We need a compact servo joint for the small robot arms our customers build for labs and light assembly. Motor, gearing, position sensor and drive electronics go in one body, so that the customer only plugs in power and CAN. It's rated 50 W on 24 to 36 V, 15 Nm at 23 rpm continuously and 22.5 Nm for a few seconds, with endless rotation and a 15-bit encoder. It has to carry 5 kg at 0.3 m in any attitude. Play at the output can be up to 20 arcmin. After an emergency stop the load may sink, but not fall freely. The arm has a home switch and a small standby supply you can use.

Keep the round body within 65 mm across and 110 mm long, the cable outlet within 40 mm of the centre line, and the mass under 850 g. The driven link has a 9 mm spigot, six M3 screws on a 25 mm circle and holes for three 4 mm pins on a 21 mm circle. The fixed bracket has a 42.5 mm bore, 10 mm deep, with four M3 screws and two 3 mm dowels on a 49 mm circle. Its seat is 12 mm behind the link's face, and we can mill small pockets in it. It works in dry indoor air at 25 °C, on links that shed heat like a 150 x 150 x 6 mm aluminium plate. The case should stay under 65 °C there.

We'll build 1,500 a year and sell it as a mid-priced product, so cost matters, but not above everything. We're a precision machining and gear shop. There's money for a few small moulds and dies, none for large tools, and assembly is by hand at the bench.

**Design reasoning**

**What the load asks**

5 kg at 0.3 m gives 5 x 9.81 x 0.3 = 14.7 Nm. In one attitude this is torque about the axis, in another it tilts the output. At 23 rpm, 15 Nm is 36 W of mechanical power. The 22.5 Nm peak sizes pins and dowels; the continuous 15 Nm sizes motor and cooling.

**1. Two equal planetary stages, 64:1**

- One stage is simpler. In a 65 mm body the ring could have a 51 mm pitch circle, or 102 teeth of module 0.5. With a 12-tooth sun that is 9.5:1, so the motor must give about 1.7 Nm. Even with a 52 mm stator, the stack grows to about 60 mm and the joint to about 130 mm, over the 110 mm limit.
- A strain-wave gear has less play, but we would have to buy it in. The 20 arcmin allowance lets us cut our own gears.
- Sun 12, planets 36 and ring 84 teeth give 1 + 84/12 = 8 per stage, and 64 in all. Both stages share one ring profile, so one broach cuts it.
- Three planets run on a 12 mm radius. Each output pin takes 15 / (3 x 0.012) = 417 N, or 625 N at peak. The output planets are 9 mm wide on needle bearings; the lightly loaded first planets are 5 mm wide on ball bearings.
- Suns and planets are case-hardened 16MnCr5. Rated flank stress is about 1,100 MPa, an estimate still to be tested.

**2. The ring gear is part of the outer wall**

A loose ring in an aluminium sleeve needs another wall and a joint for its reaction torque. Here the 42CrMo4 ring is itself a 54 mm section of the body and holds the head's threads. Eight notches sink the M2 heads that fix it to the main housing. Two 2.5 mm dowels can carry the peak to the front housing: 22.5 / (2 x 0.0245) = 459 N each, or 94 MPa in shear.

**3. An inner rotor, with the winding against the housing**

An outer rotor would put the winding on a central hub, far from the cool wall. Instead a 42 mm stator is shrunk into the aluminium housing, with 6 mm of wall around it. It has 12 slots and 43 sheets of 0.35 mm. Fourteen magnets on a steel yoke make a 25 mm rotor with a 0.3 mm gap.

The stator is 0.06 mm oversize. At 90 °C it loses about 42 x 11.6e-6 x 70 = 0.034 mm of that, so a key also takes the torque.

**4. The link's screw circle chooses the output bearing**

M3 threads on a 25 mm circle reach 28 mm across, so a 25 mm bearing bore can't pass over them. The hub is 29.9 mm and the bearing a crossed roller, 30 x 41 x 5. Two 7 mm wide ball bearings would take 14 mm of length for the same job.

A ring nut clamps the outer ring, and the flange's skirt the inner one. The flange stays 0.2 mm off the hub, so its screws load the bearing. Three 4 mm pins carry the torque: 22.5 / (3 x 0.0105) = 714 N each, or 57 MPa in shear. Their holes are reamed through flange and carrier together, so all three pins share the load. The price is that the two are replaced as a pair.

**5. The torque chain on the one axis**

- Motor: 15 / (64 x 0.88) = 0.266 Nm needed at 1,472 rpm. At an estimated 0.128 Nm/A, 2.2 A gives 0.28 Nm.
- Peak: 3.1 A would give about 0.40 Nm, or 22.3 Nm at the output, just short of the 22.5. The controller therefore allows 3.3 A: 3.3 x 0.128 x 64 x 0.88 = 23.8 Nm. At that torque the dowels see 99 MPa and the locating pins 60 MPa.
- Output bearing: 1,970 N x 0.0355 / 2 = 35 Nm of static tilt capacity, against 14.7 Nm.
- Bracket: four M3 at 1.3 Nm clamp with about 2.2 kN each. 4 x 2,170 x 0.15 x 0.0245 = 32 Nm by friction, against 22.5 Nm.

**6. Sensor on the rotor, electronics at the rear**

A 15-bit magnetic chip on the drive board faces a magnet on the rotor's end, across 3 mm. An output sensor on the same board would need a shaft through the gears; the closed carrier keeps the grease in instead. The standby supply keeps the turn count, and the home switch restores it after a total power loss.

The 47 mm board hangs on three standoffs. Its transistors press a 2 mm silicone pad to 1.6 mm against the cover. A thermistor for the case sits by the standoff farthest from them. That brass post, screwed into the rear plate, brings it the case's heat over a copper patch; elsewhere on the board it would read the drive's own warmth. A ring-shaped terminal board joins the coil ends, and its five-pin plug enters the drive board directly, so no loose motor leads need bench time.

User cables enter two slots in the side box. The eight-pole power socket has two 3 A supply poles for a 4 A peak, and the three-pole CAN socket is of another series, so the plugs can't be swapped. Lowering the rated load gives back about 22 W, so two more power poles lead to a 47 ohm brake resistor on the power cable. No cable crosses the turning joint.

**Making it at 1,500 a year**

- Housings, cover and motor plates: 6061-T6, turned and milled. The volume doesn't pay for casting tools.
- Ring gear: turned from tempered tube, then broached. Its teeth run out at both ends.
- Suns and planets: turned, hobbed, case hardened and ground. The rotor shaft has a neck where the hob runs out.
- Output flange in stainless 303, carrier in 42CrMo4: turned, drilled and reamed as a pair.
- Laminations and thrust washers: stamped.
- Two insulators and the side box: moulded without slides, so their walls have draft. The box's cable slots lean 3° for the same reason.
- Planet pins in 100Cr6: turned, hardened through and ground.
- Bought: bearings, magnets, wire, seal, connectors, screws, dowel pins and electronic components.

**Assembly and service**

1. Bond the sheets, fit insulators and liners, wind the coils and solder on the terminal board.
2. Bond the key into the housing. Heat the housing to 150 °C and insert front plate and stator. The 42 mm bore grows by 42 x 23e-6 x 125 = 0.12 mm, which leaves 0.06 mm of play.
3. Insert the rotor from the rear, then the rear plate and its radial screws.
4. Screw on the ring gear and press in the dowels. Lower the first stage into mesh while rocking the rotor, and lay 2 g of grease on the teeth.
5. Build the output head on the bench, with 1 g of grease in its bearings and seal, lower it into mesh and screw it down.
6. Fit standoffs, board, cover and side box.

For service, the side box comes off first, so that the cables can be unplugged. Three screws then free the cover, and three more let the board unplug from the motor. The shrunk-in stator is replaced with its housing.

**Check against the brief**

- 15 Nm at 23 rpm: to be tested. Only about 5% of motor torque is in hand, and speed at 24 V is tight.
- 22.5 Nm peak: to be tested, estimated at 23.8 Nm with the 3.3 A that the controller allows, at the cost of a warmer winding for those seconds.
- 50 W, 24 to 36 V: to be tested. The estimated 2.2 A at 24 V is 53 W of input, 3 W too much if the 50 W means input. The 17 W of loss would then have to come down to 14 W; which power is meant is still to be asked.
- 5 kg at 0.3 m: to be tested. With the 49 N of thrust added, the bearing has about 2.3 times the static capacity it needs, but its life under full tilt at 23 rpm is only about 8,000 h by estimate. The brief names no life, so we need to know the hours wanted.
- Endless rotation: met, as no stop or cable limits the output.
- 15-bit encoder: met, on the rotor. It can't tell which of 64 motor turns the output is in without the kept count or the home switch.
- Play: to be tested, estimated at 15 arcmin.
- Envelope: met at 55 mm across (65 allowed), 97.5 mm long over the pins (110), and 35.5 mm to the outlet (40).
- Mass: to be weighed. I budgeted 650 g; the pieces add up to about 740 g, still under 850 g.
- Case under 65 °C: to be tested, estimated at 55 °C on the stated plate. In free air it would reach about 85 °C, so it must not run unmounted at full load. The controller sees to that itself: by the case thermistor it warns over CAN at 58 °C and shorts the phases at 62 °C. At rated load in free air, 17 W of loss less 10 W shed leaves 7 W to heat about 420 J/K, so those 4 °C take about four minutes, in which the load can be set down. Merely cutting the current back would let a held load drop. How closely the thermistor follows the case's hottest spot is to be tested.
- Stop behaviour: to be tested. There is no brake. Shorted phases should let the load sink at about 10 rpm, or 0.3 m/s at 0.3 m.
- Link and bracket: met except for one chamfer, but two M3 heads stand 3 mm proud of the shoulder and need pockets in the bracket. A counterbore for them would break through the collar's edge. The bracket's bore also needs a 0.5 mm chamfer, to clear the 0.4 mm fillet at the root of the nose. The brief offers only pockets, so this isn't agreed yet.
- Dry indoor use: met. There is no ingress rating.
- Tools: not shown. Three small moulds and a few dies fit the brief, but we also need broaches for the ring, the first carrier's spline and the main housing's keyway. The ring's is 43 mm across and may count as a large tool: it must be priced, or the ring's teeth shaped instead.
- Only power and CAN to plug in: partly missed. There are just two plugs, but a brake resistor, the standby supply and the home switch also hang on the power plug. So that the customer needn't wire them, we supply a made-up power cable with the resistor on it and plugs for the other two; where the resistor can shed its 22 W out of reach of hands has to be worked out.
- Mid-range price: not costed. Bought parts, our own hours and the tools have to be added up for 1,500 a year.

The case thermistor with its limits and the 3.3 A peak hold up release until they are tested. So does every other point above that is still to be asked, agreed, tested, weighed or costed. The model below doesn't have the made-up power cable, which must be ready by the first delivery, with a safe place for its resistor.

design.py (build123d, millimetres) builds the pieces and their assembly, and ends with product, the parts list, where each made piece names the folder of its shop programs. Its other words: bodies: what moves as one, the first standing still; joins: how the copies of a body hold; joints: a tree, each at 0 in the pose drawn; flexible: thin and springy; couples: gears, screws, belts and cables; cables: drawn only; order: each copy with the way it comes from, and how far; show: about six seconds of the product at work; stands: false if it is held, hung or bolted down; mounted: what a wall, door or bench holds; in_place: wound, tied or threaded where it sits; yearly: how many are made in a year; spec: the ratings, loads, sizes and flows of such a product; drives: what moves each axis; tools: tool points with their payload; tolerances: datums, sizes and fits that matter, by piece. Part 1 of 2:

FILE: design.py
"""Integrated geared servo joint: 50 W, 24 to 36 V, 15 N m at 23 rpm, 64:1, 15-bit encoder.

It is drawn upright on its rear cover, output flange up, side box toward +x. Names that end in _Z are heights
above the rear face; each made piece is built on its own lowest face.
"""
from functools import cache
from math import acos, cos, pi, radians, sin, tan

from build123d import *


# ---------------------------------------------------------------- outside
COVER_D, BODY_D, COLLAR_D, NOSE_D, FLANGE_D = 53, 54, 55, 42.5, 35
COVER_Z, HOUSING_Z, BAND_Z, SHOULDER_Z, NOSE_Z, FACE_Z = 16, 65.5, 76, 82.5, 92.5, 94.5
EDGE, LEAD = 0.2, 0.3  # broken edge, lead-in
PRESS, SLIP, RUN, GLUE = 0.02, 0.03, 0.04, 0.05  # on the shaft's diameter
K5, H7 = 0.006, 0.01  # a bearing's tight and its sliding seat
N6, N6_BAND = 0.01, (-0.006, 0.003)  # the planets' bores under their bearings' size, and their limits
S6 = 0.032  # the shaft in the yoke's H7 bore
SHRINK, STATOR_SHRINK = 0.08, 0.06  # in the main housing; the stator keeps 0.025 of it at 90 C
SEAM, SADDLE_GAP = 0.2, 0.3  # of the rear cover and of the side box, to the main housing
CENTRE_BORE, CENTRE_CHAMFER, FLANGE_CHAMFER, FLANGE_GAP, NOSE_FILLET = 9, 0.6, 0.5, 0.3, 0.4
PIN_D, PIN_L, PIN_PROUD, PIN_R, PIN_END = 4, 12, 3, 10.5, 0.5
FLANGE_HOLE_R, SHOULDER_HOLE_R, NOTCH_R = 12.5, 24.5, 25
NOTCH_W, NOTCH_DEPTH = 4, 3.7
RADIAL_Z, RADIAL_SEAT_R = 22, 26.9
PANEL_W, PANEL_R, PANEL_Z, LABEL_ANGLE = 11.5, 25.3, 1.2, 280
PANEL_CORNER = 1.5  # left by the cutter
LABEL_W, LABEL_H, LABEL_Z, FILM = 20, 30, 39.3, 0.1
STICKER_D, STICKER_Z, STICKER_ANGLE = 12, 29, 337
BOX_X0, BOX_X1, BOX_W, BOX_H, BOX_WALL, BOX_CORNER, BOX_ROUND, DRAFT = 22, 35.5, 32, 21.5, 1.5, 0.8, 1.8, 1
SLOT_Y, SLOT_W, SLOT_END_X = 5.25, 6.5, 33
SHUT_OFF = 3  # lean of the slots' sides, along which the mould's halves shut
BOX_SCREW_Y, BOX_SCREW_Z, BOX_SEAT_X, BOX_NOTCH_W = 12.5, 10.5, 31.5, 6.2
BOX_BOSS_W, BOX_FILLET = 5.6, 0.6

PLANET_ANGLES = PIN_ANGLES = (90, 210, 330)
POST_ANGLES = RADIAL_ANGLES = (270, 30, 150)
FLANGE_TAP_ANGLES = tuple(range(0, 360, 60))
NOTCH_ANGLES = tuple(22.5 + 45 * k for k in range(8))
PROUD_ANGLES, SUNK_ANGLES, SUNK_DEPTH = (315, 135), (225, 45), 2.7
# The fixed link takes four M3 at 1.3 N m on dry faces, which hold 32 N m, and two 3 m6 dowels, which stop on the band.
MOUNT_ANGLES = (67.5, 112.5, 247.5, 292.5)
MOUNT_PIN_ANGLES, MOUNT_PIN_D = (80, 100), 3
DOWEL_ANGLES, DOWEL_D, DOWEL_L = (11.25, 191.25), 2.5, 8
COVER_ANGLES, COVER_SCREW_R, COVER_HEAD_DEPTH = (60, 180, 300), 22.5, 3

# ---------------------------------------------------------------- screws and their holes
PITCH = {2: 0.4, 2.5: 0.45, 3: 0.5, 42: 0.5}
CLEARANCE = {2: 2.2, 2.5: 2.9, 3: 3.4}
CAP_HEAD = {2: (3.8, 1.5), 2.5: (4.5, 2), 3: (5.5, 2.5)}  # ISO 4762: head, key
SUNK_HEAD = {2: (3.8, 4.4), 3: (5.5, 6.3)}  # ISO 7046: head, countersink
COVER_COUNTERBORE, SHOULDER_COUNTERBORE = 5.3, 5  # for M2.5 cap screws; the shoulder is too narrow for more
CHIP_ROOM = 3  # pitches of core hole under a blind thread
REAM_ROOM = 1  # under a pin in a blind hole

# ---------------------------------------------------------------- output bearing and seal
OUTPUT_BORE, OUTPUT_OD, OUTPUT_W, OUTPUT_LAND = 30, 41, 5, 2  # crossed rollers, CRBT305A
BEARING_Z = 76.3
BEARING_TOP_Z = BEARING_Z + OUTPUT_W
ABUTMENT_D, JOURNAL_D, SEAT_D = 33.5, OUTPUT_BORE + K5, OUTPUT_OD + H7
CARRIER_PLATE_Z = BEARING_Z - 0.4
FLANGE_T, CLAMP_GAP, HUB_D, HUB_BORE, HUB_BORE_DEPTH, TIP_ROOM = 5, 0.2, 29.9, 14, 8, 7.5
FLANGE_Z = FACE_Z - FLANGE_T
HUB_Z = FLANGE_Z - CLAMP_GAP
NUT_D, NUT_L, NUT_BORE, NUT_NOSE_D, NUT_NOSE_L = 42, 3, 37.4, 40.6, 0.7
NUT_SLOT_W, NUT_SLOT_DEPTH, NUT_SLOT_ANGLES = 3, 1, (0, 90, 180, 270)
RELIEF_D, RELIEF_Z = NUT_D + 0.1, (BEARING_Z - 1.1, BEARING_Z - 0.1)
NOSE_BORE = FLANGE_D + 2 * FLANGE_GAP
SEAL_CORD, SEAL_Z, SEAL_GROOVE_D, SEAL_GROOVE_W, SEAL_LEAD_Z = 1.5, 90.4, 37.6, 2, (86.5, 88.7)  # squeezed 13%
HEAD_PILOT_D, HEAD_PILOT_L, HEAD_PILOT_PLAY = 44.4, 3, 0.08  # the ring nut, once tight, spreads the spigot into most of this play
HUB_THREAD, BAND_THREAD, HOUSING_THREAD, POST_THREAD = 6, 7, 6, 6.5

# ---------------------------------------------------------------- two planetary stages of 8:1
MODULE, PRESSURE_ANGLE, SHIFT, BACKLASH, ROOT_FILLET = 0.5, 20, 0.3, 0.015, 0.2
SUN_TEETH, PLANET_TEETH, RING_TEETH = 12, 36, 84
STAGE = 1 + RING_TEETH / SUN_TEETH
ORBIT_R = MODULE * (SUN_TEETH + PLANET_TEETH) / 2
SUN_TIP_D, SUN_ROOT_D = (MODULE * (SUN_TEETH + 2 * SHIFT + k) for k in (2, -2.5))
PLANET_TIP_D, PLANET_ROOT_D = (MODULE * (PLANET_TEETH - 2 * SHIFT + k) for k in (2, -2.5))
RING_TIP_D, RING_ROOT_D = (MODULE * (RING_TEETH - 2 * SHIFT + k) for k in (-1.6, 2.5))  # stub tips clear the planets' root fillets
RING_Z, RING_PILOT_D = 51, 46
TOOTH_LEAD, RING_LEAD = 0.5, 1.1  # on the tooth ends that slide into mesh
WIDE, NARROW, END_PLAY = 9, 5, 0.1
WASHER_D, WASHER_BORE, WASHER_T = 10, 4.1, 0.3
AXLE_D, AXLE_END_D, AXLE_SEAT_L, AXLE_COLLAR_D, AXLE_HEAD_D = 4, 3, 3, 6, 5.4
NEEDLE_OD, NEEDLE_L, NEEDLE_BORE, NEEDLE_JOURNAL = 8, 8, 4.02, AXLE_D  # HK0408, on an h6 journal in an N6 bore
PLANET_BEARING, PLANET_LIP_BORE, SHIM_D, SHIM_T = (AXLE_D, 9, 4, 0.8), 7.8, 6, 0.5  # 684: bore, outside, width, land
BUSH_OD, BUSH_L, BUSH_FLANGE_D = 6, 5, 8
STOP_DEPTH, STOP_ROOM = 0.8, 0.2  # counterbores in which the pins' collars and the bush's flange stop
CARRIER_D, CARRIER_FACE_Z, POST_SCREW_R, PLANET_ROOM_D = 36, 73, 14, 20
BACK_PLATE_T, BACK_PLATE_BORE = 2.5, 14
SPIDER_T, SPIDER_ARM_W, SPIDER_WAIST_R, SPIDER_GAP = 3.5, 9, 10, 0.4
SPLINE_D, SPLINE_MINOR_D, SUN_GUIDE_L = 6.6, 5.6, 4
SPLINE_POSITION = 0.05  # zone of the spline's axis, from the first carrier's pin holes
STANDS_OFF = WASHER_T + END_PLAY
WIDE_Z = CARRIER_FACE_Z - STANDS_OFF - WIDE
POST_Z = WIDE_Z - STANDS_OFF
BACK_PLATE_Z = POST_Z - BACK_PLATE_T
SPIDER_Z = BACK_PLATE_Z - SPIDER_GAP - SPIDER_T
NARROW_Z = SPIDER_Z - SHIM_T - NARROW
PLANET_BEARING_Z = SPIDER_Z - SHIM_T - PLANET_BEARING[2]
FLOAT = 0.3  # of the first carrier, over the rotor's pip
FIRST_SUN_Z = SPIDER_Z - 2 * FLOAT

# ---------------------------------------------------------------- motor, 12 slots and 14 poles
SLOTS, POLES, SHEETS, SHEET_T = 12, 14, 43, 0.35
STATOR_D, STATOR_BORE, STATOR_TOP_Z, STATOR_STOP_D = 42, 25.6, 43.5, 40.8
STACK = SHEETS * SHEET_T
STATOR_Z = STATOR_TOP_Z - STACK
TOOTH_W, TOOTH_ROOT_R, TOOTH_NECK_R, SHOE_R, SLOT_BACK_R, SLOT_MOUTH, SLOT_CORNER = 2.8, 19.2, 13.8, 13.5, 19.35, 2, 0.3
KEY_D, KEY_L, KEY_R = 2, 20, 21.4
KEY_Z, KEYWAY_W = STATOR_TOP_Z - KEY_L, KEY_D + GLUE
INSULATOR_D, INSULATOR_BORE, INSULATOR_T, HORN_H, WALL_BORE, WALL_DRAFT = 40.6, 25.8, 0.8, 2.2, 38.8, 0.5
END_TURN, LINER_T, COIL_GAP, WIRE_D = 2.8, 0.15, 0.2, 0.335
WALL_H = INSULATOR_T + END_TURN
COIL_Z = STATOR_Z - WALL_H
TERMINAL_D, TERMINAL_BORE, TERMINAL_T, TERMINAL_GAP, TAIL_R, TAIL_HOLE = 40.4, 26, 1, 1.3, 14.7, 0.7
TERMINAL_Z = COIL_Z - TERMINAL_GAP - TERMINAL_T
FOIL_D, FOIL_BORE, FOIL_T = 31.6, 19.4, 0.25  # on the rear plate, under the soldered coil ends
LUG_W, LUG_ANGLES = 2, (45, 180, 315)  # uneven, so that the terminal board fits one way
ROTOR_D, ROTOR_L, MAGNET_T, MAGNET_ARC = 25, 15, 2, 23.5
ROTOR_Z = STATOR_TOP_Z - ROTOR_L
YOKE_BORE, YOKE_RECESS_D, YOKE_RECESS = 8, 17.4, 5
FRONT_BEARING, REAR_BEARING = (8, 14, 4, 0.9), (6, 15, 5, 1.4)  # MR148 and 696
FRONT_BEARING_Z, REAR_BEARING_Z = 41.3, 20
FRONT_PLATE_Z, FRONT_HUB_D, FRONT_PLATE_BORE = 48, 16.6, 12
FRONT_PLATE_D, FRONT_PLATE_TOP_Z = 45, 50.5
REAR_PLATE_D, REAR_PLATE_Z, REAR_RIM_Z, REAR_WEB_T, REAR_RIM_BORE, REAR_HUB_D, REAR_PLATE_BORE = 50, 18, 25, 3, 41, 19, 11
WAVE_D, WAVE_BORE, WAVE_T, WAVE_ROOM, WAVE_SQUEEZE = 14.8, 12.4, 0.2, 0.8, 0.35
SHAFT_COLLAR_D, SHAFT_NECK_D, SHAFT_TAIL_D, SHAFT_PIP_D = 9.6, 4.8, 5, 3
THERMISTOR_SIZE, THERMISTOR_R, THERMISTOR_ANGLE = (2, 1.25), 17.5, 300  # 0805

# ---------------------------------------------------------------- encoder, board and cover's inside
BOARD_D, BOARD_T, BOARD_GAP, BOARD_EDGE_X, STANDOFF_L, STANDOFF_AF, STANDOFF_R = 47, 1.6, 0.5, 23, 12, 3.5, 14.5
BOARD_TOP_Z = REAR_PLATE_Z - STANDOFF_L
BOARD_Z = BOARD_TOP_Z - BOARD_T
CASE_THERMISTOR_R, CASE_THERMISTOR_H, CASE_THERMISTOR_ANGLE = 11, 0.8, COVER_ANGLES[0]  # by the standoff farthest from the transistors
SENSOR_H, SENSOR_GAP, DISC_D, DISC_T = 1.75, 3, 6, 2.5  # 40 mT at the chip, which takes 30 to 50
HOLDER_D, HOLDER_L, HOLDER_WEB, HOLDER_WEB_BORE = 8, 7, 1, 4
HOLDER_Z = BOARD_TOP_Z + SENSOR_H + SENSOR_GAP
SHAFT_Z = HOLDER_Z + DISC_T + HOLDER_WEB
FET_W, FET_H = 3.3, 0.9
FET_X, FET_Y = (-8.8, -4.5, -0.2), (-13, -7.6)  # three half bridges; high side, low side
PAD_T, PAD_SQUEEZE, PAD_SIZE, PAD_CORNER, PAD_RIM, PAD_SUNK = 2, 0.4, (13, 9.5), 2, 1.2, 0.5
PAD_AT = (FET_X[1], sum(FET_Y) / 2)
PAD_Z = BOARD_Z - FET_H - PAD_T + PAD_SQUEEZE
COVER_FLOOR, LOBE_R, LOBE_X, WINDOW_W, POCKET_CORNER = 1.5, 3.5, 16.5, 20, 3.2
# Depth, width, height; cavity's depth and width; pitch, poles a row, rows, pin. Neither plug enters the other's socket.
POWER_SOCKET = (9, 9.9, 5, 4.5, 8.9, 2, 4, 2, 0.5)  # JST PHD
BUS_SOCKET = (4.05, 7, 4.25, 2.8, 5, 1.25, 3, 1, 0.2)  # JST GH
POWER_AT, BUS_AT = (BOARD_EDGE_X, -4.45), (BOX_X0, 5.45)
MOTOR_POLES, MOTOR_PITCH, MOTOR_AT, MOTOR_SOCKET_H, POST_W, POST_IN, POST_TAIL, POST_HOLE = 5, 2.54, (0, -17.3), 8.5, 0.64, 5, 0.5, 1
MOTOR_FIRST_POLE, HEADER_WINDOW = (MOTOR_AT[0] - (MOTOR_POLES - 1) * MOTOR_PITCH / 2, MOTOR_AT[1]), (15, 4)


# ================================================================ profiles and sketches
def polar(r, angle):
    return r * cos(radians(angle)), r * sin(radians(angle))


def spots(r, angles, z=0):
    return [(*polar(r, a), z) for a in angles]


class Turned:
    """A turned shape: its outside and its bore from rear to front, as (diameter, height) or (diameter, height, chamfer).

    It keeps them as (radius, z) with the chamfers cut, and with z = 0 at its lowest face, which stands at self.base."""

    def __init__(self, outside, bore=None):
        self.base, self.length = outside[0][1], outside[-1][1] - outside[0][1]
        bore = bore or [(0, outside[0][1]), (0, outside[-1][1])]
        loop = [(Vector(c[0] / 2, c[1] - self.base), c[2] if len(c) > 2 else 0) for c in outside + bore[::-1]]
        cut = []
        for k, (corner, size) in enumerate(loop):
            beside = (loop[k - 1][0], loop[(k + 1) % len(loop)][0])
            cut.append([corner + (p - corner).normalized() * size for p in beside] if size else [corner])
        self.outside = [(p.X, p.Y) for some in cut[:len(outside)] for p in some]
        self.bore = [(p.X, p.Y) for some in cut[len(outside):] for p in some][::-1]

    def section(self):
        with BuildSketch(Plane.XZ) as half:
            with BuildLine():
                Polyline(*self.outside, *self.bore[::-1], close=True)
            make_face()
        return half.sketch


def flank(teeth, shift, root_d, tip_d, thinner, steps=4):
    """One involute flank from root to tip: (radius, degrees from the tooth's middle)."""
    involute = lambda a: tan(a) - a
    alpha = radians(PRESSURE_ANGLE)
    base_r = MODULE * teeth / 2 * cos(alpha)
    half = (pi / 2 + 2 * shift * tan(alpha) - thinner / MODULE) / teeth + involute(alpha)
    first = max(base_r, root_d / 2)
    radii = [first + (tip_d / 2 - first) * (k / steps) ** 1.5 for k in range(steps + 1)]
    return [(r, (half - involute(acos(min(base_r / r, 1)))) * 180 / pi) for r in radii]


def toothed(teeth, shift, root_d, tip_d, thinner, turn=0, root_fillet=0):
    """A gear's outline, with the middle of a tooth at the angle turn."""
    side, step = flank(teeth, shift, root_d, tip_d, thinner), 360 / teeth
    (first_r, foot), (tip_r, top), root_r = side[0], side[-1], root_d / 2
    toe = foot + root_fillet / root_r * 180 / pi
    with BuildLine(mode=Mode.PRIVATE) as tooth:
        for way in (-1, 1):
            Spline(*[polar(r, way * a) for r, a in side])
            if root_fillet:
                ThreePointArc(polar(root_r, way * toe), polar((2 * root_r + first_r) / 3, way * (3 * foot + toe) / 4), polar(first_r, way * foot))
            elif first_r > root_r:
                Line(polar(root_r, way * foot), polar(first_r, way * foot))
        ThreePointArc(polar(tip_r, -top), polar(tip_r, 0), polar(tip_r, top))
        ThreePointArc(polar(root_r, toe), polar(root_r, step / 2), polar(root_r, step - toe))
    with BuildSketch() as outline:
        make_face([edge.rotate(Axis.Z, turn + k * step) for k in range(teeth) for edge in tooth.edges()])
    return outline.sketch


@cache
def sun_outline(tip_d=SUN_TIP_D):
    return toothed(SUN_TEETH, SHIFT, SUN_ROOT_D, tip_d, BACKLASH, root_fillet=ROOT_FILLET)


@cache
def planet_outline():
    return toothed(PLANET_TEETH, -SHIFT, PLANET_ROOT_D, PLANET_TIP_D, BACKLASH, root_fillet=ROOT_FILLET)


RING_FORM = (RING_TEETH, -SHIFT, RING_TIP_D, RING_ROOT_D, -BACKLASH, 180 / RING_TEETH)
SPLINE_FORM = (SUN_TEETH, SHIFT, SPLINE_MINOR_D, SPLINE_D, BACKLASH, 0)


def blind_thread(size, depth):
    """Section of a tapped blind hole and its core hole, from z = 0 down."""
    core, deep = (size - PITCH[size]) / 2, depth + CHIP_ROOM * PITCH[size]
    with BuildSketch(Plane.XZ) as half:
        Polygon((0, 0), (0, -deep), (core, -deep), (core, -depth), (size / 2, -depth), (size / 2, 0), align=None)
    return half.sketch


def tapped(size, depth):
    with BuildPart(mode=Mode.PRIVATE) as hole:
        revolve(blind_thread(size, depth), Axis.Z)
    return hole.part


def radial(r, angle, z):
    """A plane on the side of a round piece, looking outward."""
    return Plane(origin=(*polar(r, angle), z), x_dir=(0, 0, 1), z_dir=(*polar(1, angle), 0))


def underside(points):
    return [Location(p, (180, 0, 0)) for p in points]


def slot_corners():
    """A stator slot about +x, between the teeth at -15 and 15 degrees: (x, y, corner radius)."""
    beside = lambda r: Vector(r, TOOTH_W / 2).rotate(Axis.Z, -180 / SLOTS)
    neck, root = beside(TOOTH_NECK_R), beside(TOOTH_ROOT_R)
    half = [(STATOR_BORE / 2 - 1, -SLOT_MOUTH / 2, 0), (SHOE_R, -SLOT_MOUTH / 2, 0), (neck.X, neck.Y, SLOT_CORNER), (root.X, root.Y, SLOT_CORNER)]
    return half + [(SLOT_BACK_R, 0, 0)] + [(x, -y, r) for x, y, r in half[::-1]]


@cache
def slot_outline():
    corners = slot_corners()
    with BuildSketch() as slot:
        Polygon(*[c[:2] for c in corners], align=None)
        fillet([slot.vertices().sort_by_distance((x, y, 0))[0] for x, y, r in corners if r], SLOT_CORNER)
    return slot.sketch


@cache
def pocket_outline():
    """The rear cover's pocket: round, with lobes for the three screws and a window toward the side box."""
    x, y = polar(COVER_SCREW_R, COVER_ANGLES[0])
    with BuildSketch() as pocket:
        Circle(BOARD_D / 2 + BOARD_GAP)
        Rectangle(BOX_X0 + POCKET_CORNER, WINDOW_W, align=(Align.MIN, Align.CENTER))
        with Locations((-COVER_SCREW_R, 0)):
            Circle(LOBE_R, mode=Mode.SUBTRACT)
        for way, side in ((1, Align.MIN), (-1, Align.MAX)):
            with Locations((x - LOBE_R, way * (y - LOBE_R))):
                RectangleRounded(COVER_D / 2, COVER_D / 2, LOBE_R, align=(Align.MIN, side), mode=Mode.SUBTRACT)
            with Locations((LOBE_X, way * WINDOW_W / 2)):
                RectangleRounded(COVER_D / 2, COVER_D / 2, BOARD_GAP, align=(Align.MIN, side), mode=Mode.SUBTRACT)
        offset(amount=-POCKET_CORNER)
        offset(amount=POCKET_CORNER)
    return pocket.sketch


@cache
def board_outline():
    with BuildSketch() as outline:
        add(pocket_outline())
        offset(amount=-BOARD_GAP)
        split(bisect_by=Plane.YZ.offset(BOARD_EDGE_X), keep=Keep.BOTTOM)
    return outline.sketch


@cache
def terminal_outline():
    with BuildSketch() as outline:
        Circle(TERMINAL_D / 2)
        Circle(TERMINAL_BORE / 2, mode=Mode.SUBTRACT)
        for angle in LUG_ANGLES:
            SlotCenterPoint(polar(TERMINAL_D / 2, angle), polar(WALL_BORE / 2, angle), LUG_W + 2 * GLUE, mode=Mode.SUBTRACT)
    return outline.sketch


@cache
def spider_outline():
    with BuildSketch() as arms:
        for angle in PLANET_ANGLES:
            SlotCenterPoint(polar(ORBIT_R / 2, angle), polar(ORBIT_R, angle), SPIDER_ARM_W)
        fillet(arms.vertices().sort_by_distance((0, 0, 0))[:3], SPIDER_WAIST_R)
    return arms.sketch


# ================================================================ output head
# The flange's skirt is its pilot on the hub, and clamps the bearing's inner ring; the three pins carry the torque.
# Flange and carrier are screwed together to have their pin holes drilled and reamed, and stay a pair from then on.
FLANGE = Turned(
    [(ABUTMENT_D, BEARING_TOP_Z, EDGE), (ABUTMENT_D, SEAL_LEAD_Z[0]), (FLANGE_D, SEAL_LEAD_Z[1]), (FLANGE_D, FACE_Z, FLANGE_CHAMFER)],
    [(HUB_D + SLIP, BEARING_TOP_Z, LEAD), (HUB_D + SLIP, FLANGE_Z), (CENTRE_BORE, FLANGE_Z), (CENTRE_BORE, FACE_Z, CENTRE_CHAMFER)])


def make_output_flange():
    with BuildPart() as flange:
        revolve(FLANGE.section(), Axis.Z)
        with Locations(*spots(PIN_R, PIN_ANGLES, FLANGE.length)):
            Hole(PIN_D / 2)
        with Locations(*spots(FLANGE_HOLE_R, FLANGE_TAP_ANGLES, FLANGE.length)):
            Hole(3 / 2)  # M3, for the driven link
        with Locations(*spots(FLANGE_HOLE_R, POST_ANGLES, FLANGE.length)):
            CounterSinkHole(CLEARANCE[3] / 2, SUNK_HEAD[3][1] / 2, counter_sink_angle=90)
    return flange.part


SEAL_GROOVE_Z = (SEAL_Z - SEAL_GROOVE_W / 2, SEAL_Z + SEAL_GROOVE_W / 2)
FRONT_HOUSING = Turned(
    [(HEAD_PILOT_D - HEAD_PILOT_PLAY, BAND_Z - HEAD_PILOT_L, LEAD), (HEAD_PILOT_D - HEAD_PILOT_PLAY, BAND_Z), (COLLAR_D, BAND_Z, EDGE), (COLLAR_D, SHOULDER_Z, LEAD),
     (NOSE_D, SHOULDER_Z), (NOSE_D, NOSE_Z, LEAD)],
    [(NUT_D, BAND_Z - HEAD_PILOT_L), (NUT_D, RELIEF_Z[0]), (RELIEF_D, RELIEF_Z[0]), (RELIEF_D, RELIEF_Z[1]),
     (SEAT_D, RELIEF_Z[1], LEAD), (SEAT_D, BEARING_TOP_Z), (NOSE_BORE, BEARING_TOP_Z), (NOSE_BORE, SEAL_GROOVE_Z[0]),
     (SEAL_GROOVE_D, SEAL_GROOVE_Z[0]), (SEAL_GROOVE_D, SEAL_GROOVE_Z[1]), (NOSE_BORE, SEAL_GROOVE_Z[1]), (NOSE_BORE, NOSE_Z, LEAD)])


def make_front_housing():
    shoulder = SHOULDER_Z - FRONT_HOUSING.base
    with BuildPart() as housing:
        revolve(FRONT_HOUSING.section(), Axis.Z)
        fillet(housing.edges().filter_by_position(Axis.Z, shoulder - END_PLAY, shoulder + END_PLAY).sort_by(SortBy.LENGTH)[-2], NOSE_FILLET)
        with Locations(*spots(SHOULDER_HOLE_R, PROUD_ANGLES, shoulder)):
            Hole(CLEARANCE[3] / 2)
        with Locations(*spots(SHOULDER_HOLE_R, SUNK_ANGLES, shoulder)):
            CounterBoreHole(CLEARANCE[2.5] / 2, SHOULDER_COUNTERBORE / 2, SUNK_DEPTH)
        with Locations(*spots(SHOULDER_HOLE_R, MOUNT_ANGLES, shoulder)):
            Hole(3 / 2)
        with Locations(*spots(SHOULDER_HOLE_R, MOUNT_PIN_ANGLES, shoulder)):
            Hole(MOUNT_PIN_D / 2)
        with Locations(*spots(SHOULDER_HOLE_R, DOWEL_ANGLES, HEAD_PILOT_L)):
            Hole((DOWEL_D + PRESS) / 2, DOWEL_L / 2 + REAM_ROOM)
    return housing.part


NUT = Turned(
    [(NUT_D, BEARING_Z - NUT_L, LEAD), (NUT_D, BEARING_Z - NUT_NOSE_L, LEAD), (NUT_NOSE_D, BEARING_Z - NUT_NOSE_L), (NUT_NOSE_D, BEARING_Z)],
    [(NUT_BORE, BEARING_Z - NUT_L), (NUT_BORE, BEARING_Z, EDGE)])


def make_ring_nut():
    """Clamps the output bearing's outer ring, whatever its width; a peg socket turns it."""
    with BuildPart() as nut:
        revolve(NUT.section(), Axis.Z)
        with BuildSketch(), PolarLocations(NUT_D / 2, len(NUT_SLOT_ANGLES)):
            Rectangle(2 * (NUT_D - NUT_BORE), NUT_SLOT_W)
        extrude(amount=NUT_SLOT_DEPTH, mode=Mode.SUBTRACT)
    return nut.part


JOURNAL_TOP_Z = BEARING_TOP_Z - LEAD
CARRIER = Turned(
    [(CARRIER_D, POST_Z, LEAD), (CARRIER_D, CARRIER_PLATE_Z, EDGE), (ABUTMENT_D, CARRIER_PLATE_Z), (ABUTMENT_D, BEARING_Z),
     (JOURNAL_D, BEARING_Z), (JOURNAL_D, JOURNAL_TOP_Z), (HUB_D, JOURNAL_TOP_Z), (HUB_D, HUB_Z, LEAD)],
    [(PLANET_ROOM_D, POST_Z), (PLANET_ROOM_D, CARRIER_FACE_Z), (0, CARRIER_FACE_Z),
     (0, HUB_Z - HUB_BORE_DEPTH), (HUB_BORE, HUB_Z - HUB_BORE_DEPTH), (HUB_BORE, HUB_Z, LEAD)])
POST_L = CARRIER_FACE_Z - POST_Z
PIN_SEAT_L = PIN_L - PIN_PROUD - (FACE_Z - HUB_Z)


def make_output_carrier():
    """The pins' seats lie clear of the bearing's journal; the locating pins stop on their holes' flat floors."""
    with BuildPart() as carrier:
        revolve(CARRIER.section(), Axis.Z)
        with BuildSketch(), Locations(*spots(ORBIT_R, PLANET_ANGLES)):
            Circle(PLANET_ROOM_D / 2)
        extrude(amount=POST_L, mode=Mode.SUBTRACT)  # leaves three posts
        with Locations(*underside(spots(ORBIT_R, PLANET_ANGLES, POST_L))):
            CounterBoreHole(AXLE_D / 2, (AXLE_COLLAR_D + STOP_ROOM) / 2, STOP_DEPTH, STOP_DEPTH + AXLE_SEAT_L + REAM_ROOM)
        with Locations(*underside([(0, 0, POST_L)])):
            CounterBoreHole(BUSH_OD / 2, (BUSH_FLANGE_D + STOP_ROOM) / 2, STOP_DEPTH, BUSH_L + REAM_ROOM)
        with Locations(*underside(spots(POST_SCREW_R, POST_ANGLES))):
            add(tapped(3, POST_THREAD), mode=Mode.SUBTRACT)
        with Locations(*spots(PIN_R, PIN_ANGLES, CARRIER.length)):
            Hole((PIN_D - PRESS) / 2, PIN_SEAT_L)
        with Locations(*spots(FLANGE_HOLE_R, POST_ANGLES, CARRIER.length)):
            add(tapped(3, HUB_THREAD), mode=Mode.SUBTRACT)
        with Locations(*spots(FLANGE_HOLE_R, FLANGE_TAP_ANGLES, CARRIER.length)):
            Hole(CLEARANCE[3] / 2, TIP_ROOM)  # for the tips of the driven link's screws
    return carrier.part


BACK_PLATE = Turned([(CARRIER_D, BACK_PLATE_Z, EDGE), (CARRIER_D, POST_Z, EDGE)], [(BACK_PLATE_BORE, BACK_PLATE_Z, LEAD), (BACK_PLATE_BORE, POST_Z)])


def make_carrier_back_plate():
    with BuildPart() as plate:
        revolve(BACK_PLATE.section(), Axis.Z)
        with Locations(*spots(ORBIT_R, PLANET_ANGLES)):
            Hole(AXLE_END_D / 2)
        with Locations(*underside(spots(POST_SCREW_R, POST_ANGLES))):
            CounterSinkHole(CLEARANCE[3] / 2, SUNK_HEAD[3][1] / 2, counter_sink_angle=90)
    return plate.part


# ================================================================ gears
RING = Turned(
    [(RING_PILOT_D - SLIP, RING_Z, LEAD), (RING_PILOT_D - SLIP, HOUSING_Z), (BODY_D, HOUSING_Z, EDGE), (BODY_D, BAND_Z, EDGE)],
    [(RING_TIP_D, RING_Z), (RING_TIP_D, BAND_Z - HEAD_PILOT_L - EDGE, RING_LEAD), (HEAD_PILOT_D, BAND_Z - HEAD_PILOT_L - EDGE), (HEAD_PILOT_D, BAND_Z, LEAD)])


def make_ring_gear():
    """The notched band, and the fixed ring of both stages."""
    with BuildPart() as ring:
        revolve(RING.section(), Axis.Z)
        with BuildSketch(Plane.XY.offset(RING.length)):
            for angle in NOTCH_ANGLES:
                SlotCenterPoint(polar(BODY_D / 2, angle), polar(NOTCH_R, angle), NOTCH_W)
        extrude(amount=-NOTCH_DEPTH, mode=Mode.SUBTRACT)
        with Locations(*spots(NOTCH_R, NOTCH_ANGLES)):
            Hole(CLEARANCE[2] / 2)
        for size, angles in ((3, PROUD_ANGLES), (2.5, SUNK_ANGLES)):
            with Locations(*spots(SHOULDER_HOLE_R, angles, RING.length)):
                add(tapped(size, BAND_THREAD), mode=Mode.SUBTRACT)
        with Locations(*spots(SHOULDER_HOLE_R, DOWEL_ANGLES, RING.length)):
            Hole((DOWEL_D - PRESS) / 2, DOWEL_L / 2)  # the dowels stop on the flat floor
        extrude(toothed(*RING_FORM), RING.length, dir=(0, 0, 1), mode=Mode.SUBTRACT)
    return ring.part


NEEDLE_SEAT_D, PLANET_SEAT_D, PLANET_LIP = NEEDLE_OD - N6, PLANET_BEARING[1] - N6, PLANET_BEARING_Z - NARROW_Z
WIDE_PLANET = Turned([(PLANET_TIP_D, 0, TOOTH_LEAD), (PLANET_TIP_D, WIDE, EDGE)], [(NEEDLE_SEAT_D, 0, LEAD), (NEEDLE_SEAT_D, WIDE, LEAD)])
NARROW_PLANET = Turned(
    [(PLANET_TIP_D, 0, TOOTH_LEAD), (PLANET_TIP_D, NARROW, EDGE)],
    [(PLANET_LIP_BORE, 0, EDGE), (PLANET_LIP_BORE, PLANET_LIP), (PLANET_SEAT_D, PLANET_LIP), (PLANET_SEAT_D, NARROW, LEAD)])


def planet(blank):
    with BuildPart() as gear:
        revolve(blank.section(), Axis.Z)
        extrude(planet_outline(), blank.length, dir=(0, 0, 1), mode=Mode.INTERSECT)
    return gear.part


def make_output_planet():
    return planet(WIDE_PLANET)


def make_first_planet():
    return planet(NARROW_PLANET)


BUSH = Turned([(BUSH_FLANGE_D, 0, EDGE), (BUSH_FLANGE_D, STOP_DEPTH), (BUSH_OD + PRESS, STOP_DEPTH), (BUSH_OD + PRESS, BUSH_L, LEAD)], [(AXLE_D, 0, LEAD), (AXLE_D, BUSH_L)])


def make_bush():
    with BuildPart() as bush:
        revolve(BUSH.section(), Axis.Z)
    return bush.part


# The output pin stops on its collar, and its rear shoulder stays under the posts, on which the back plate seats.
RACE_Z, AXLE_SEAT_Z = (POST_Z + END_PLAY, CARRIER_FACE_Z + END_PLAY), CARRIER_FACE_Z + STOP_DEPTH
OUTPUT_AXLE = Turned(
    [(AXLE_END_D - PRESS, BACK_PLATE_Z + END_PLAY, LEAD), (AXLE_END_D - PRESS, RACE_Z[0]), (NEEDLE_JOURNAL, RACE_Z[0]), (NEEDLE_JOURNAL, RACE_Z[1]),
     (AXLE_COLLAR_D, RACE_Z[1]), (AXLE_COLLAR_D, AXLE_SEAT_Z), (AXLE_D + PRESS, AXLE_SEAT_Z), (AXLE_D + PRESS, AXLE_SEAT_Z + AXLE_SEAT_L, LEAD)])
FIRST_AXLE = Turned(
    [(AXLE_HEAD_D, NARROW_Z, EDGE), (AXLE_HEAD_D, PLANET_BEARING_Z), (AXLE_D - K5, PLANET_BEARING_Z), (AXLE_D - K5, SPIDER_Z),
     (AXLE_END_D + PRESS, SPIDER_Z), (AXLE_END_D + PRESS, SPIDER_Z + SPIDER_T, LEAD)])


def make_output_planet_pin():
    with BuildPart() as pin:
        revolve(OUTPUT_AXLE.section(), Axis.Z)
    return pin.part


def make_first_planet_pin():
    with BuildPart() as pin:
        revolve(FIRST_AXLE.section(), Axis.Z)
    return pin.part


def washer(outside, bore, thickness):
    with BuildPart() as ring:
        with BuildSketch():
            Circle(outside / 2)
            Circle(bore / 2, mode=Mode.SUBTRACT)
        extrude(amount=thickness)
    return ring.part


def make_thrust_washer():
    return washer(WASHER_D, WASHER_BORE, WASHER_T)


SECOND_SUN = Turned(
    [(SPLINE_D + PRESS, SPIDER_Z, LEAD), (SPLINE_D + PRESS, SPIDER_Z + SPIDER_T), (SUN_TIP_D, SPIDER_Z + SPIDER_T), (SUN_TIP_D, CARRIER_FACE_Z - END_PLAY, TOOTH_LEAD),
     (AXLE_D - RUN, CARRIER_FACE_Z - END_PLAY), (AXLE_D - RUN, CARRIER_FACE_Z + SUN_GUIDE_L, LEAD)])
SECOND_SUN_TEETH = (0, CARRIER_FACE_Z - END_PLAY - SPIDER_Z)


def tooth_gaps():
    with BuildSketch() as gaps:
        Circle(SUN_TIP_D)
        add(sun_outline(SUN_TIP_D + EDGE), mode=Mode.SUBTRACT)
    return gaps.sketch


def make_second_sun():
    """Its teeth, turned down at the rear, are the spline that the first carrier drives."""
    with BuildPart() as sun:
        revolve(SECOND_SUN.section(), Axis.Z)
        extrude(tooth_gaps(), SECOND_SUN_TEETH[1], dir=(0, 0, 1), mode=Mode.SUBTRACT)
    return sun.part


def make_first_carrier():
    """The spline centres it. The bore that guides the broach is reamed in one holding with the pin holes."""
    with BuildPart() as carrier:
        extrude(spider_outline(), SPIDER_T, dir=(0, 0, 1))
        with Locations(*spots(ORBIT_R, PLANET_ANGLES)):
            Hole(AXLE_END_D / 2)
        extrude(toothed(*SPLINE_FORM), SPIDER_T, dir=(0, 0, 1), mode=Mode.SUBTRACT)
    return carrier.part


# ================================================================ motor
HOUSING = Turned(
    [(BODY_D, COVER_Z, EDGE), (BODY_D, HOUSING_Z, EDGE)],
    [(REAR_PLATE_D, COVER_Z, LEAD), (REAR_PLATE_D, REAR_RIM_Z), (STATOR_D, REAR_RIM_Z, LEAD), (STATOR_D, STATOR_TOP_Z), (STATOR_STOP_D, STATOR_TOP_Z),
     (STATOR_STOP_D, FRONT_PLATE_Z), (FRONT_PLATE_D, FRONT_PLATE_Z), (FRONT_PLATE_D, FRONT_PLATE_TOP_Z, LEAD),
     (RING_PILOT_D, FRONT_PLATE_TOP_Z), (RING_PILOT_D, HOUSING_Z, LEAD)])
RADIAL_SINK_D = SUNK_HEAD[2][1] + BODY_D - 2 * RADIAL_SEAT_R


def make_main_housing():
    with BuildPart() as housing:
        revolve(HOUSING.section(), Axis.Z)
        with BuildSketch():  # keyway for the stator
            Rectangle(KEY_R + KEYWAY_W / 2, KEYWAY_W, align=(Align.MIN, Align.CENTER))
        extrude(amount=HOUSING.length, mode=Mode.SUBTRACT)
        with Locations(*spots(NOTCH_R, NOTCH_ANGLES, HOUSING.length)):
            add(tapped(2, HOUSING_THREAD), mode=Mode.SUBTRACT)
        with Locations(*[radial(BODY_D / 2, a, RADIAL_Z - COVER_Z) for a in RADIAL_ANGLES]):
            CounterSinkHole(CLEARANCE[2] / 2, RADIAL_SINK_D / 2, BODY_D - REAR_PLATE_D, counter_sink_angle=90)
    return housing.part


FRONT_SEAT_Z = FRONT_BEARING_Z + FRONT_BEARING[2]
FRONT_PLATE = Turned(
    [(FRONT_HUB_D, FRONT_BEARING_Z, EDGE), (FRONT_HUB_D, FRONT_PLATE_Z), (FRONT_PLATE_D + SHRINK, FRONT_PLATE_Z, LEAD), (FRONT_PLATE_D + SHRINK, FRONT_PLATE_TOP_Z, EDGE)],
    [(FRONT_BEARING[1] + PRESS, FRONT_BEARING_Z, LEAD), (FRONT_BEARING[1] + PRESS, FRONT_SEAT_Z), (FRONT_PLATE_BORE, FRONT_SEAT_Z), (FRONT_PLATE_BORE, FRONT_PLATE_TOP_Z, EDGE)])


def make_motor_front_plate():
    with BuildPart() as plate:
        revolve(FRONT_PLATE.section(), Axis.Z)
    return plate.part


WAVE_Z = REAR_BEARING_Z - WAVE_ROOM
REAR_PLATE = Turned(
    [(REAR_PLATE_D - SLIP, REAR_PLATE_Z, EDGE), (REAR_PLATE_D - SLIP, REAR_RIM_Z, LEAD)],
    [(REAR_PLATE_BORE, REAR_PLATE_Z, EDGE), (REAR_PLATE_BORE, WAVE_Z), (REAR_BEARING[1] + PRESS, WAVE_Z), (REAR_BEARING[1] + PRESS, REAR_RIM_Z, LEAD)])
RIM_W = (REAR_PLATE_D - REAR_RIM_BORE) / 2
KEY_SLOT_DEPTH, KEY_SLOT_W, KEY_SLOT_R = REAR_RIM_Z - KEY_Z + 0.5, KEY_D + 2 * GLUE, KEY_R + EDGE


def make_rear_plate():
    with BuildPart() as plate:
        revolve(REAR_PLATE.section(), Axis.Z)
        with BuildSketch(Plane.XY.offset(REAR_WEB_T)):  # room for the terminal board
            Circle(REAR_RIM_BORE / 2)
            Circle(REAR_HUB_D / 2, mode=Mode.SUBTRACT)
        extrude(amount=REAR_PLATE.length, mode=Mode.SUBTRACT)
        with BuildSketch(), Locations(MOTOR_AT):  # passes the motor's header
            SlotOverall(*HEADER_WINDOW)
        extrude(amount=REAR_WEB_T, mode=Mode.SUBTRACT)
        with BuildSketch(Plane.XY.offset(REAR_PLATE.length)):  # the stator's key lines up the three radial threads
            SlotCenterPoint((REAR_RIM_BORE / 2, 0), (KEY_SLOT_R, 0), KEY_SLOT_W)
        extrude(amount=-KEY_SLOT_DEPTH, mode=Mode.SUBTRACT)
        with Locations(*spots(STANDOFF_R, COVER_ANGLES)):
            Hole(2 / 2)
        with Locations(*spots(COVER_SCREW_R, COVER_ANGLES)):
            Hole(2.5 / 2)
        with Locations(*[radial(REAR_PLATE_D / 2, a, RADIAL_Z - REAR_PLATE_Z) for a in RADIAL_ANGLES]):
            Hole(2 / 2, RIM_W + 1)
    return plate.part


YOKE_WEB_Z = (ROTOR_Z + YOKE_RECESS, STATOR_TOP_Z - YOKE_RECESS)
YOKE_D = ROTOR_D - 2 * MAGNET_T - 2 * GLUE
YOKE = Turned(
    [(YOKE_D, ROTOR_Z, LEAD), (YOKE_D, STATOR_TOP_Z, LEAD)],
    [(YOKE_RECESS_D, ROTOR_Z, EDGE), (YOKE_RECESS_D, YOKE_WEB_Z[0]), (YOKE_BORE, YOKE_WEB_Z[0]),
     (YOKE_BORE, YOKE_WEB_Z[1], LEAD), (YOKE_RECESS_D, YOKE_WEB_Z[1]), (YOKE_RECESS_D, STATOR_TOP_Z, EDGE)])


def make_rotor_yoke():
    with BuildPart() as yoke:
        revolve(YOKE.section(), Axis.Z)
    return yoke.part


REAR_SEAT_Z = REAR_BEARING_Z + REAR_BEARING[2]
SHAFT = Turned(
    [(SHAFT_TAIL_D - SLIP, SHAFT_Z, LEAD), (SHAFT_TAIL_D - SLIP, REAR_PLATE_Z), (REAR_BEARING[0] + K5, REAR_PLATE_Z, EDGE), (REAR_BEARING[0] + K5, REAR_SEAT_Z),
     (YOKE_BORE + S6, REAR_SEAT_Z, LEAD), (YOKE_BORE + S6, YOKE_WEB_Z[1]), (SHAFT_COLLAR_D, YOKE_WEB_Z[1], EDGE), (SHAFT_COLLAR_D, FRONT_BEARING_Z, EDGE),
     (FRONT_BEARING[0] + K5, FRONT_BEARING_Z), (FRONT_BEARING[0] + K5, FRONT_SEAT_Z, LEAD), (SHAFT_NECK_D, FRONT_SEAT_Z), (SHAFT_NECK_D, NARROW_Z),
     (SUN_TIP_D, NARROW_Z), (SUN_TIP_D, FIRST_SUN_Z, TOOTH_LEAD), (SHAFT_PIP_D, FIRST_SUN_Z), (SHAFT_PIP_D, SPIDER_Z - FLOAT)])
FIRST_SUN_TEETH = (NARROW_Z - SHAFT_Z, FIRST_SUN_Z - SHAFT_Z)


def make_rotor_shaft():
    """The first sun is cut on its nose; the neck lets the hob run out, and the pip takes the first carrier's weight."""
    with BuildPart() as shaft:
        revolve(SHAFT.section(), Axis.Z)
        with BuildSketch(Plane.XY.offset(FIRST_SUN_TEETH[0])):
            add(tooth_gaps())
        extrude(amount=FIRST_SUN_TEETH[1] - FIRST_SUN_TEETH[0], mode=Mode.SUBTRACT)
    return shaft.part


def make_lamination():
    with BuildPart() as sheet:
        with BuildSketch():
            Circle((STATOR_D + STATOR_SHRINK) / 2)
            Circle(STATOR_BORE / 2, mode=Mode.SUBTRACT)
            with PolarLocations(0, SLOTS, 180 / SLOTS):
                add(slot_outline(), mode=Mode.SUBTRACT)
            with Locations((KEY_R, 0)):  # takes the key
                Circle(KEYWAY_W / 2, mode=Mode.SUBTRACT)
        extrude(amount=SHEET_T)
    return sheet.part


def insulator(wall_h, parting):
    """A bed for the coils, between the horns and the outer wall, which is widest at the height where its mould parts."""
    lean = tan(radians(WALL_DRAFT))
    wall = Turned([(INSULATOR_D - 2 * lean * abs(z - parting), z) for z in (0, wall_h)], [(WALL_BORE + 2 * lean * z, z) for z in (0, wall_h)])
    with BuildPart() as bed:
        with BuildSketch():
            Circle((INSULATOR_D + WALL_BORE) / 4)
            Circle(INSULATOR_BORE / 2, mode=Mode.SUBTRACT)
            with PolarLocations(0, SLOTS, 180 / SLOTS):
                add(slot_outline(), mode=Mode.SUBTRACT)
        extrude(amount=INSULATOR_T + HORN_H)
        with BuildSketch(Plane.XY.offset(INSULATOR_T)):
            Circle(INSULATOR_D / 2)
            RegularPolygon(TOOTH_NECK_R, SLOTS, major_radius=False, rotation=180 / SLOTS, mode=Mode.SUBTRACT)
        extrude(amount=HORN_H, mode=Mode.SUBTRACT)
        revolve(wall.section(), Axis.Z)
    return bed.part


def make_stator_insulator():
    return insulator(WALL_H, parting=WALL_H)


def make_terminal_insulator():
    """At the lead end: its wall is the terminal board's seat, and three lugs locate the board."""
    seat = WALL_H + TERMINAL_GAP
    with BuildPart() as carrier:
        add(insulator(seat + TERMINAL_T, parting=0))
        with BuildSketch(Plane.XY.offset(seat)):
            Circle(INSULATOR_D)
            for angle in LUG_ANGLES:
                SlotCenterPoint(polar(WALL_BORE / 2, angle), polar(INSULATOR_D / 2, angle), LUG_W, mode=Mode.SUBTRACT)
        extrude(amount=TERMINAL_T, mode=Mode.SUBTRACT)
    return carrier.part


TOOTH_ANGLES = [360 / SLOTS * k for k in range(SLOTS)]


def make_terminal_board():
    """Joins the twelve coil ends in star, and carries the motor's header and the thermistor."""
    with BuildPart() as board:
        extrude(terminal_outline(), TERMINAL_T, dir=(0, 0, 1))
        with Locations(*spots(TAIL_R, TOOTH_ANGLES)):
            Hole(TAIL_HOLE / 2)
        with Locations(MOTOR_AT), GridLocations(MOTOR_PITCH, 0, MOTOR_POLES, 1):
            Hole(POST_HOLE / 2)
    return board.part


def make_insulating_foil():
    return washer(FOIL_D, FOIL_BORE, FOIL_T)


def make_slot_liner():
    with BuildPart() as liner:
        with BuildSketch():
            add(slot_outline())
            offset(amount=-LINER_T, mode=Mode.SUBTRACT)
            split(bisect_by=Plane.YZ.offset(SHOE_R + LINER_T))
        extrude(amount=STACK + 2 * INSULATOR_T)
    return liner.part


def make_coil():
    """One tooth's coil about +x; it is thicker where the slot is wider."""
    window = STACK + 2 * INSULATOR_T
    with BuildPart() as coil:
        for r in (TOOTH_NECK_R + COIL_GAP, TOOTH_ROOT_R - COIL_GAP):
            with BuildSketch(Plane.YZ.offset(r)):
                RectangleRounded(2 * r * tan(pi / SLOTS) - COIL_GAP, window + 2 * END_TURN, END_TURN)
        loft()
        Cylinder(TOOTH_ROOT_R - COIL_GAP - END_PLAY / 2, STATOR_D, rotation=(0, 0, 180), mode=Mode.INTERSECT)
        Box(STATOR_D, TOOTH_W + 2 * LINER_T, window, mode=Mode.SUBTRACT)
    return coil.part


def make_rotor_magnet():
    with BuildPart() as magnet:
        with BuildSketch(Plane.XZ), Locations((ROTOR_D / 2, 0)):
            Rectangle(MAGNET_T, ROTOR_L, align=(Align.MAX, Align.MIN))
        revolve(axis=Axis.Z, revolution_arc=MAGNET_ARC)
    return magnet.part

def make_wave_washer():
    """Three waves, drawn higher than its room so that it presses."""
    rise = (WAVE_ROOM + WAVE_SQUEEZE - WAVE_T) / 2
    rims = [Edge.make_spline([Vector(*polar(d / 2, a), rise * (1 + cos(radians(3 * a)))) for a in range(0, 360, 15)], periodic=True) for d in (WAVE_BORE, WAVE_D)]
    with BuildPart() as spring:
        extrude(Face.make_surface_from_curves(*rims), WAVE_T, dir=(0, 0, 1))
    return spring.part


def make_thermistor():
    """With the bead of heat paste by which it touches the end turns."""
    with BuildPart() as chip:
        Box(*THERMISTOR_SIZE, TERMINAL_GAP, align=(Align.CENTER, Align.CENTER, Align.MIN))
    return chip.part


# ================================================================ encoder, board, cover and box
HOLDER = Turned(
    [(HOLDER_D, HOLDER_Z, EDGE), (HOLDER_D, HOLDER_Z + HOLDER_L, EDGE)],
    [(DISC_D + GLUE, HOLDER_Z, EDGE), (DISC_D + GLUE, HOLDER_Z + DISC_T), (HOLDER_WEB_BORE, HOLDER_Z + DISC_T),
     (HOLDER_WEB_BORE, SHAFT_Z), (SHAFT_TAIL_D, SHAFT_Z), (SHAFT_TAIL_D, HOLDER_Z + HOLDER_L, LEAD)])


def make_magnet_holder():
    with BuildPart() as holder:
        revolve(HOLDER.section(), Axis.Z)
    return holder.part


def make_drive_board():
    with BuildPart() as board:
        extrude(board_outline(), BOARD_T, dir=(0, 0, 1))
        with Locations(*spots(STANDOFF_R, COVER_ANGLES)):
            Hole(CLEARANCE[2] / 2)
    return board.part


def make_thermal_pad():
    with BuildPart() as pad:
        with BuildSketch():
            RectangleRounded(*PAD_SIZE, PAD_CORNER)
        extrude(amount=PAD_T)
    return pad.part


# The cover's spigot seats on the rear plate, so that its screws clamp solid metal and put no load on the radial screws.
COVER = Turned([(COVER_D, 0, FLANGE_CHAMFER), (COVER_D, COVER_Z - SEAM, EDGE), (REAR_PLATE_D - GLUE, COVER_Z - SEAM), (REAR_PLATE_D - GLUE, REAR_PLATE_Z, LEAD)])


def make_rear_cover():
    with BuildPart() as cover:
        revolve(COVER.section(), Axis.Z)
        with BuildSketch(Plane.XY.offset(COVER_FLOOR)):
            add(pocket_outline())
        extrude(amount=COVER.length, mode=Mode.SUBTRACT)
        with BuildSketch(Plane.XY.offset(COVER_FLOOR)), Locations(PAD_AT):  # takes the transistors' heat
            RectangleRounded(*PAD_SIZE, PAD_CORNER)
            offset(amount=PAD_RIM)
        extrude(amount=PAD_Z + PAD_SUNK - COVER_FLOOR)
        with BuildSketch(Plane.XY.offset(PAD_Z)), Locations(PAD_AT):
            RectangleRounded(*PAD_SIZE, PAD_CORNER)
            offset(amount=EDGE)
        extrude(amount=PAD_SUNK, mode=Mode.SUBTRACT)
        split(bisect_by=Plane.YZ.offset(BOX_X0), keep=Keep.BOTTOM)  # seat of the side box
        with BuildSketch(radial(PANEL_R, LABEL_ANGLE, PANEL_Z)):  # shallow panel
            RectangleRounded(COVER.length, PANEL_W, PANEL_CORNER, align=(Align.MIN, Align.CENTER))
        extrude(amount=COVER_D / 2 - PANEL_R, mode=Mode.SUBTRACT)
        with Locations(*underside(spots(COVER_SCREW_R, COVER_ANGLES))):
            CounterBoreHole(CLEARANCE[2.5] / 2, COVER_COUNTERBORE / 2, COVER_HEAD_DEPTH)
        with Locations(Plane.YZ.offset(BOX_X0)), Locations((-BOX_SCREW_Y, BOX_SCREW_Z), (BOX_SCREW_Y, BOX_SCREW_Z)):
            Hole(3 / 2, BOX_X0 - LOBE_X + POCKET_CORNER / 2)
    return cover.part


# The side box is built with its rim on z = 0 and its outer face up; x runs across it, y along the joint.
BOX_DEPTH, BOX_SEAT = BOX_X1 - BOX_X0, BOX_SEAT_X - BOX_X0
BOX_SCREWS = [(way * BOX_SCREW_Y, BOX_SCREW_Z) for way in (-1, 1)]


def screw_notches(z, width):
    with BuildSketch(Plane.XY.offset(z)) as notches:
        for x, y in BOX_SCREWS:
            SlotCenterPoint((x * 1.5, y), (x, y), width)
    return notches.sketch


@cache
def box_outside():
    with BuildPart() as body:
        with BuildSketch():
            Rectangle(BOX_W, BOX_H, align=(Align.CENTER, Align.MIN))
        extrude(amount=BOX_DEPTH, taper=DRAFT)
        fillet(body.faces().sort_by(Axis.Z)[-1].edges(), BOX_ROUND)
        fillet(body.edges().group_by(Axis.Z)[1], BOX_CORNER)
        extrude(screw_notches(BOX_SEAT, BOX_NOTCH_W), BOX_DEPTH - BOX_SEAT, dir=(0, 0, 1), taper=-DRAFT, mode=Mode.SUBTRACT)
    return body.part


@cache
def box_saddle():
    """What the housing takes from the box's rim, seen along the joint."""
    with BuildSketch() as saddle:
        with Locations((0, -BOX_X0)):
            Circle(BODY_D / 2 + SADDLE_GAP)
        split(bisect_by=Plane.XZ, keep=Keep.BOTTOM)
    return saddle.sketch


@cache
def cable_slots():
    """Two round-ended slots that open toward the rim."""
    centre, (x, y) = SLOT_END_X - BOX_X0 - SLOT_W / 2, polar(SLOT_W / 2, SHUT_OFF)
    side = centre + y
    with BuildSketch() as slots:
        with Locations((-SLOT_Y, centre), (SLOT_Y, centre)):
            Circle(SLOT_W / 2)
        with Locations((-SLOT_Y, 0), (SLOT_Y, 0)):
            Trapezoid(2 * (x + side * tan(radians(SHUT_OFF))), side, 90 - SHUT_OFF, align=(Align.CENTER, Align.MIN))
    return slots.sketch


@cache
def box_room():
    """What the core forms: the inside, the two cable slots, the screw holes and the saddle on the housing."""
    with BuildPart() as room:
        with BuildSketch(), Locations((0, BOX_H / 2)):
            RectangleRounded(BOX_W - 2 * BOX_WALL, BOX_H - 2 * BOX_WALL, BOX_CORNER)
        extrude(amount=BOX_DEPTH - BOX_WALL, taper=DRAFT)
        fillet(room.faces().sort_by(Axis.Z)[-1].edges(), BOX_FILLET)
        extrude(screw_notches(0, BOX_BOSS_W), BOX_DEPTH, dir=(0, 0, 1), taper=-DRAFT, mode=Mode.SUBTRACT)
        extrude(screw_notches(BOX_SEAT - BOX_WALL, BOX_NOTCH_W + 2 * BOX_WALL), BOX_DEPTH - BOX_SEAT, dir=(0, 0, 1), taper=-DRAFT, mode=Mode.SUBTRACT)
        with Locations(*BOX_SCREWS):
            Cone(CLEARANCE[3] / 2 + 0.1, CLEARANCE[3] / 2, BOX_SEAT, align=(Align.CENTER, Align.CENTER, Align.MIN))
        with BuildSketch(Plane.XZ.offset(-BOX_H)):
            add(cable_slots())
        extrude(amount=2 * BOX_WALL)
        with BuildSketch(Plane.XZ.offset(-BOX_H)):
            add(box_saddle())
        extrude(amount=BOX_H - COVER_Z + SADDLE_GAP)
    return room.part


def make_side_box():
    with BuildPart() as box:
        add(box_outside())
        add(box_room(), mode=Mode.SUBTRACT)
    return box.part


# ================================================================ bought parts
def film(outline):
    """A label as it lies on the housing, toward +x."""
    with BuildPart() as label:
        extrude(Plane.YZ * outline, BODY_D, dir=(1, 0, 0))
        Cylinder(BODY_D / 2 + FILM, 2 * LABEL_H, mode=Mode.INTERSECT)
        Cylinder(BODY_D / 2, 2 * LABEL_H, mode=Mode.SUBTRACT)
    return label.part


def make_rating_label():
    return film(RectangleRounded(LABEL_W, LABEL_H, 1.5))


def make_inspection_sticker():
    return film(Circle(STICKER_D / 2))


def cap_screw(size, length):
    """ISO 4762."""
    head, key = CAP_HEAD[size]
    shape = Turned([(size, -length, 0.12 * size), (size, 0), (head, 0), (head, size, 0.08 * size)])
    with BuildPart() as screw:
        with Locations((0, 0, -length)):
            add(revolve(shape.section(), Axis.Z, mode=Mode.PRIVATE))
        with BuildSketch(Plane.XY.offset(size)):
            RegularPolygon(key / 2, 6, major_radius=False)
        extrude(amount=-0.55 * size, mode=Mode.SUBTRACT)
    return screw.part


def cross_recess(z, size):
    with BuildPart(mode=Mode.PRIVATE) as recess:
        with BuildSketch(Plane.XY.offset(z)):
            Rectangle(size, size / 4)
            Rectangle(size / 4, size)
        extrude(amount=-size / 2)
        with Locations((0, 0, z)):
            Cone(size / 6, size / 2, size / 2, align=(Align.CENTER, Align.CENTER, Align.MAX), mode=Mode.INTERSECT)
    return recess.part


def sunk_screw(size, length):
    """ISO 7046, with its head's face on z = 0."""
    head, sink = SUNK_HEAD[size]
    shape = Turned([(size, -length, 0.12 * size), (size, (size - sink) / 2), (head, (head - sink) / 2), (head, 0)])
    with BuildPart() as screw:
        with Locations((0, 0, -length)):
            add(revolve(shape.section(), Axis.Z, mode=Mode.PRIVATE))
        add(cross_recess(0, 1.1 * size), mode=Mode.SUBTRACT)
    return screw.part


def make_board_screw():
    """ISO 7045 M2 x 6."""
    shape = Turned([(2, -6, 0.24), (2, 0), (4, 0), (4, 1.6, 0.8)])
    with BuildPart() as screw:
        with Locations((0, 0, shape.base)):
            add(revolve(shape.section(), Axis.Z, mode=Mode.PRIVATE))
        add(cross_recess(1.6, 2), mode=Mode.SUBTRACT)
    return screw.part


def rod(d, length, end):
    with BuildPart() as pin:
        revolve(Turned([(d, 0, end), (d, length, end)]).section(), Axis.Z)
    return pin.part
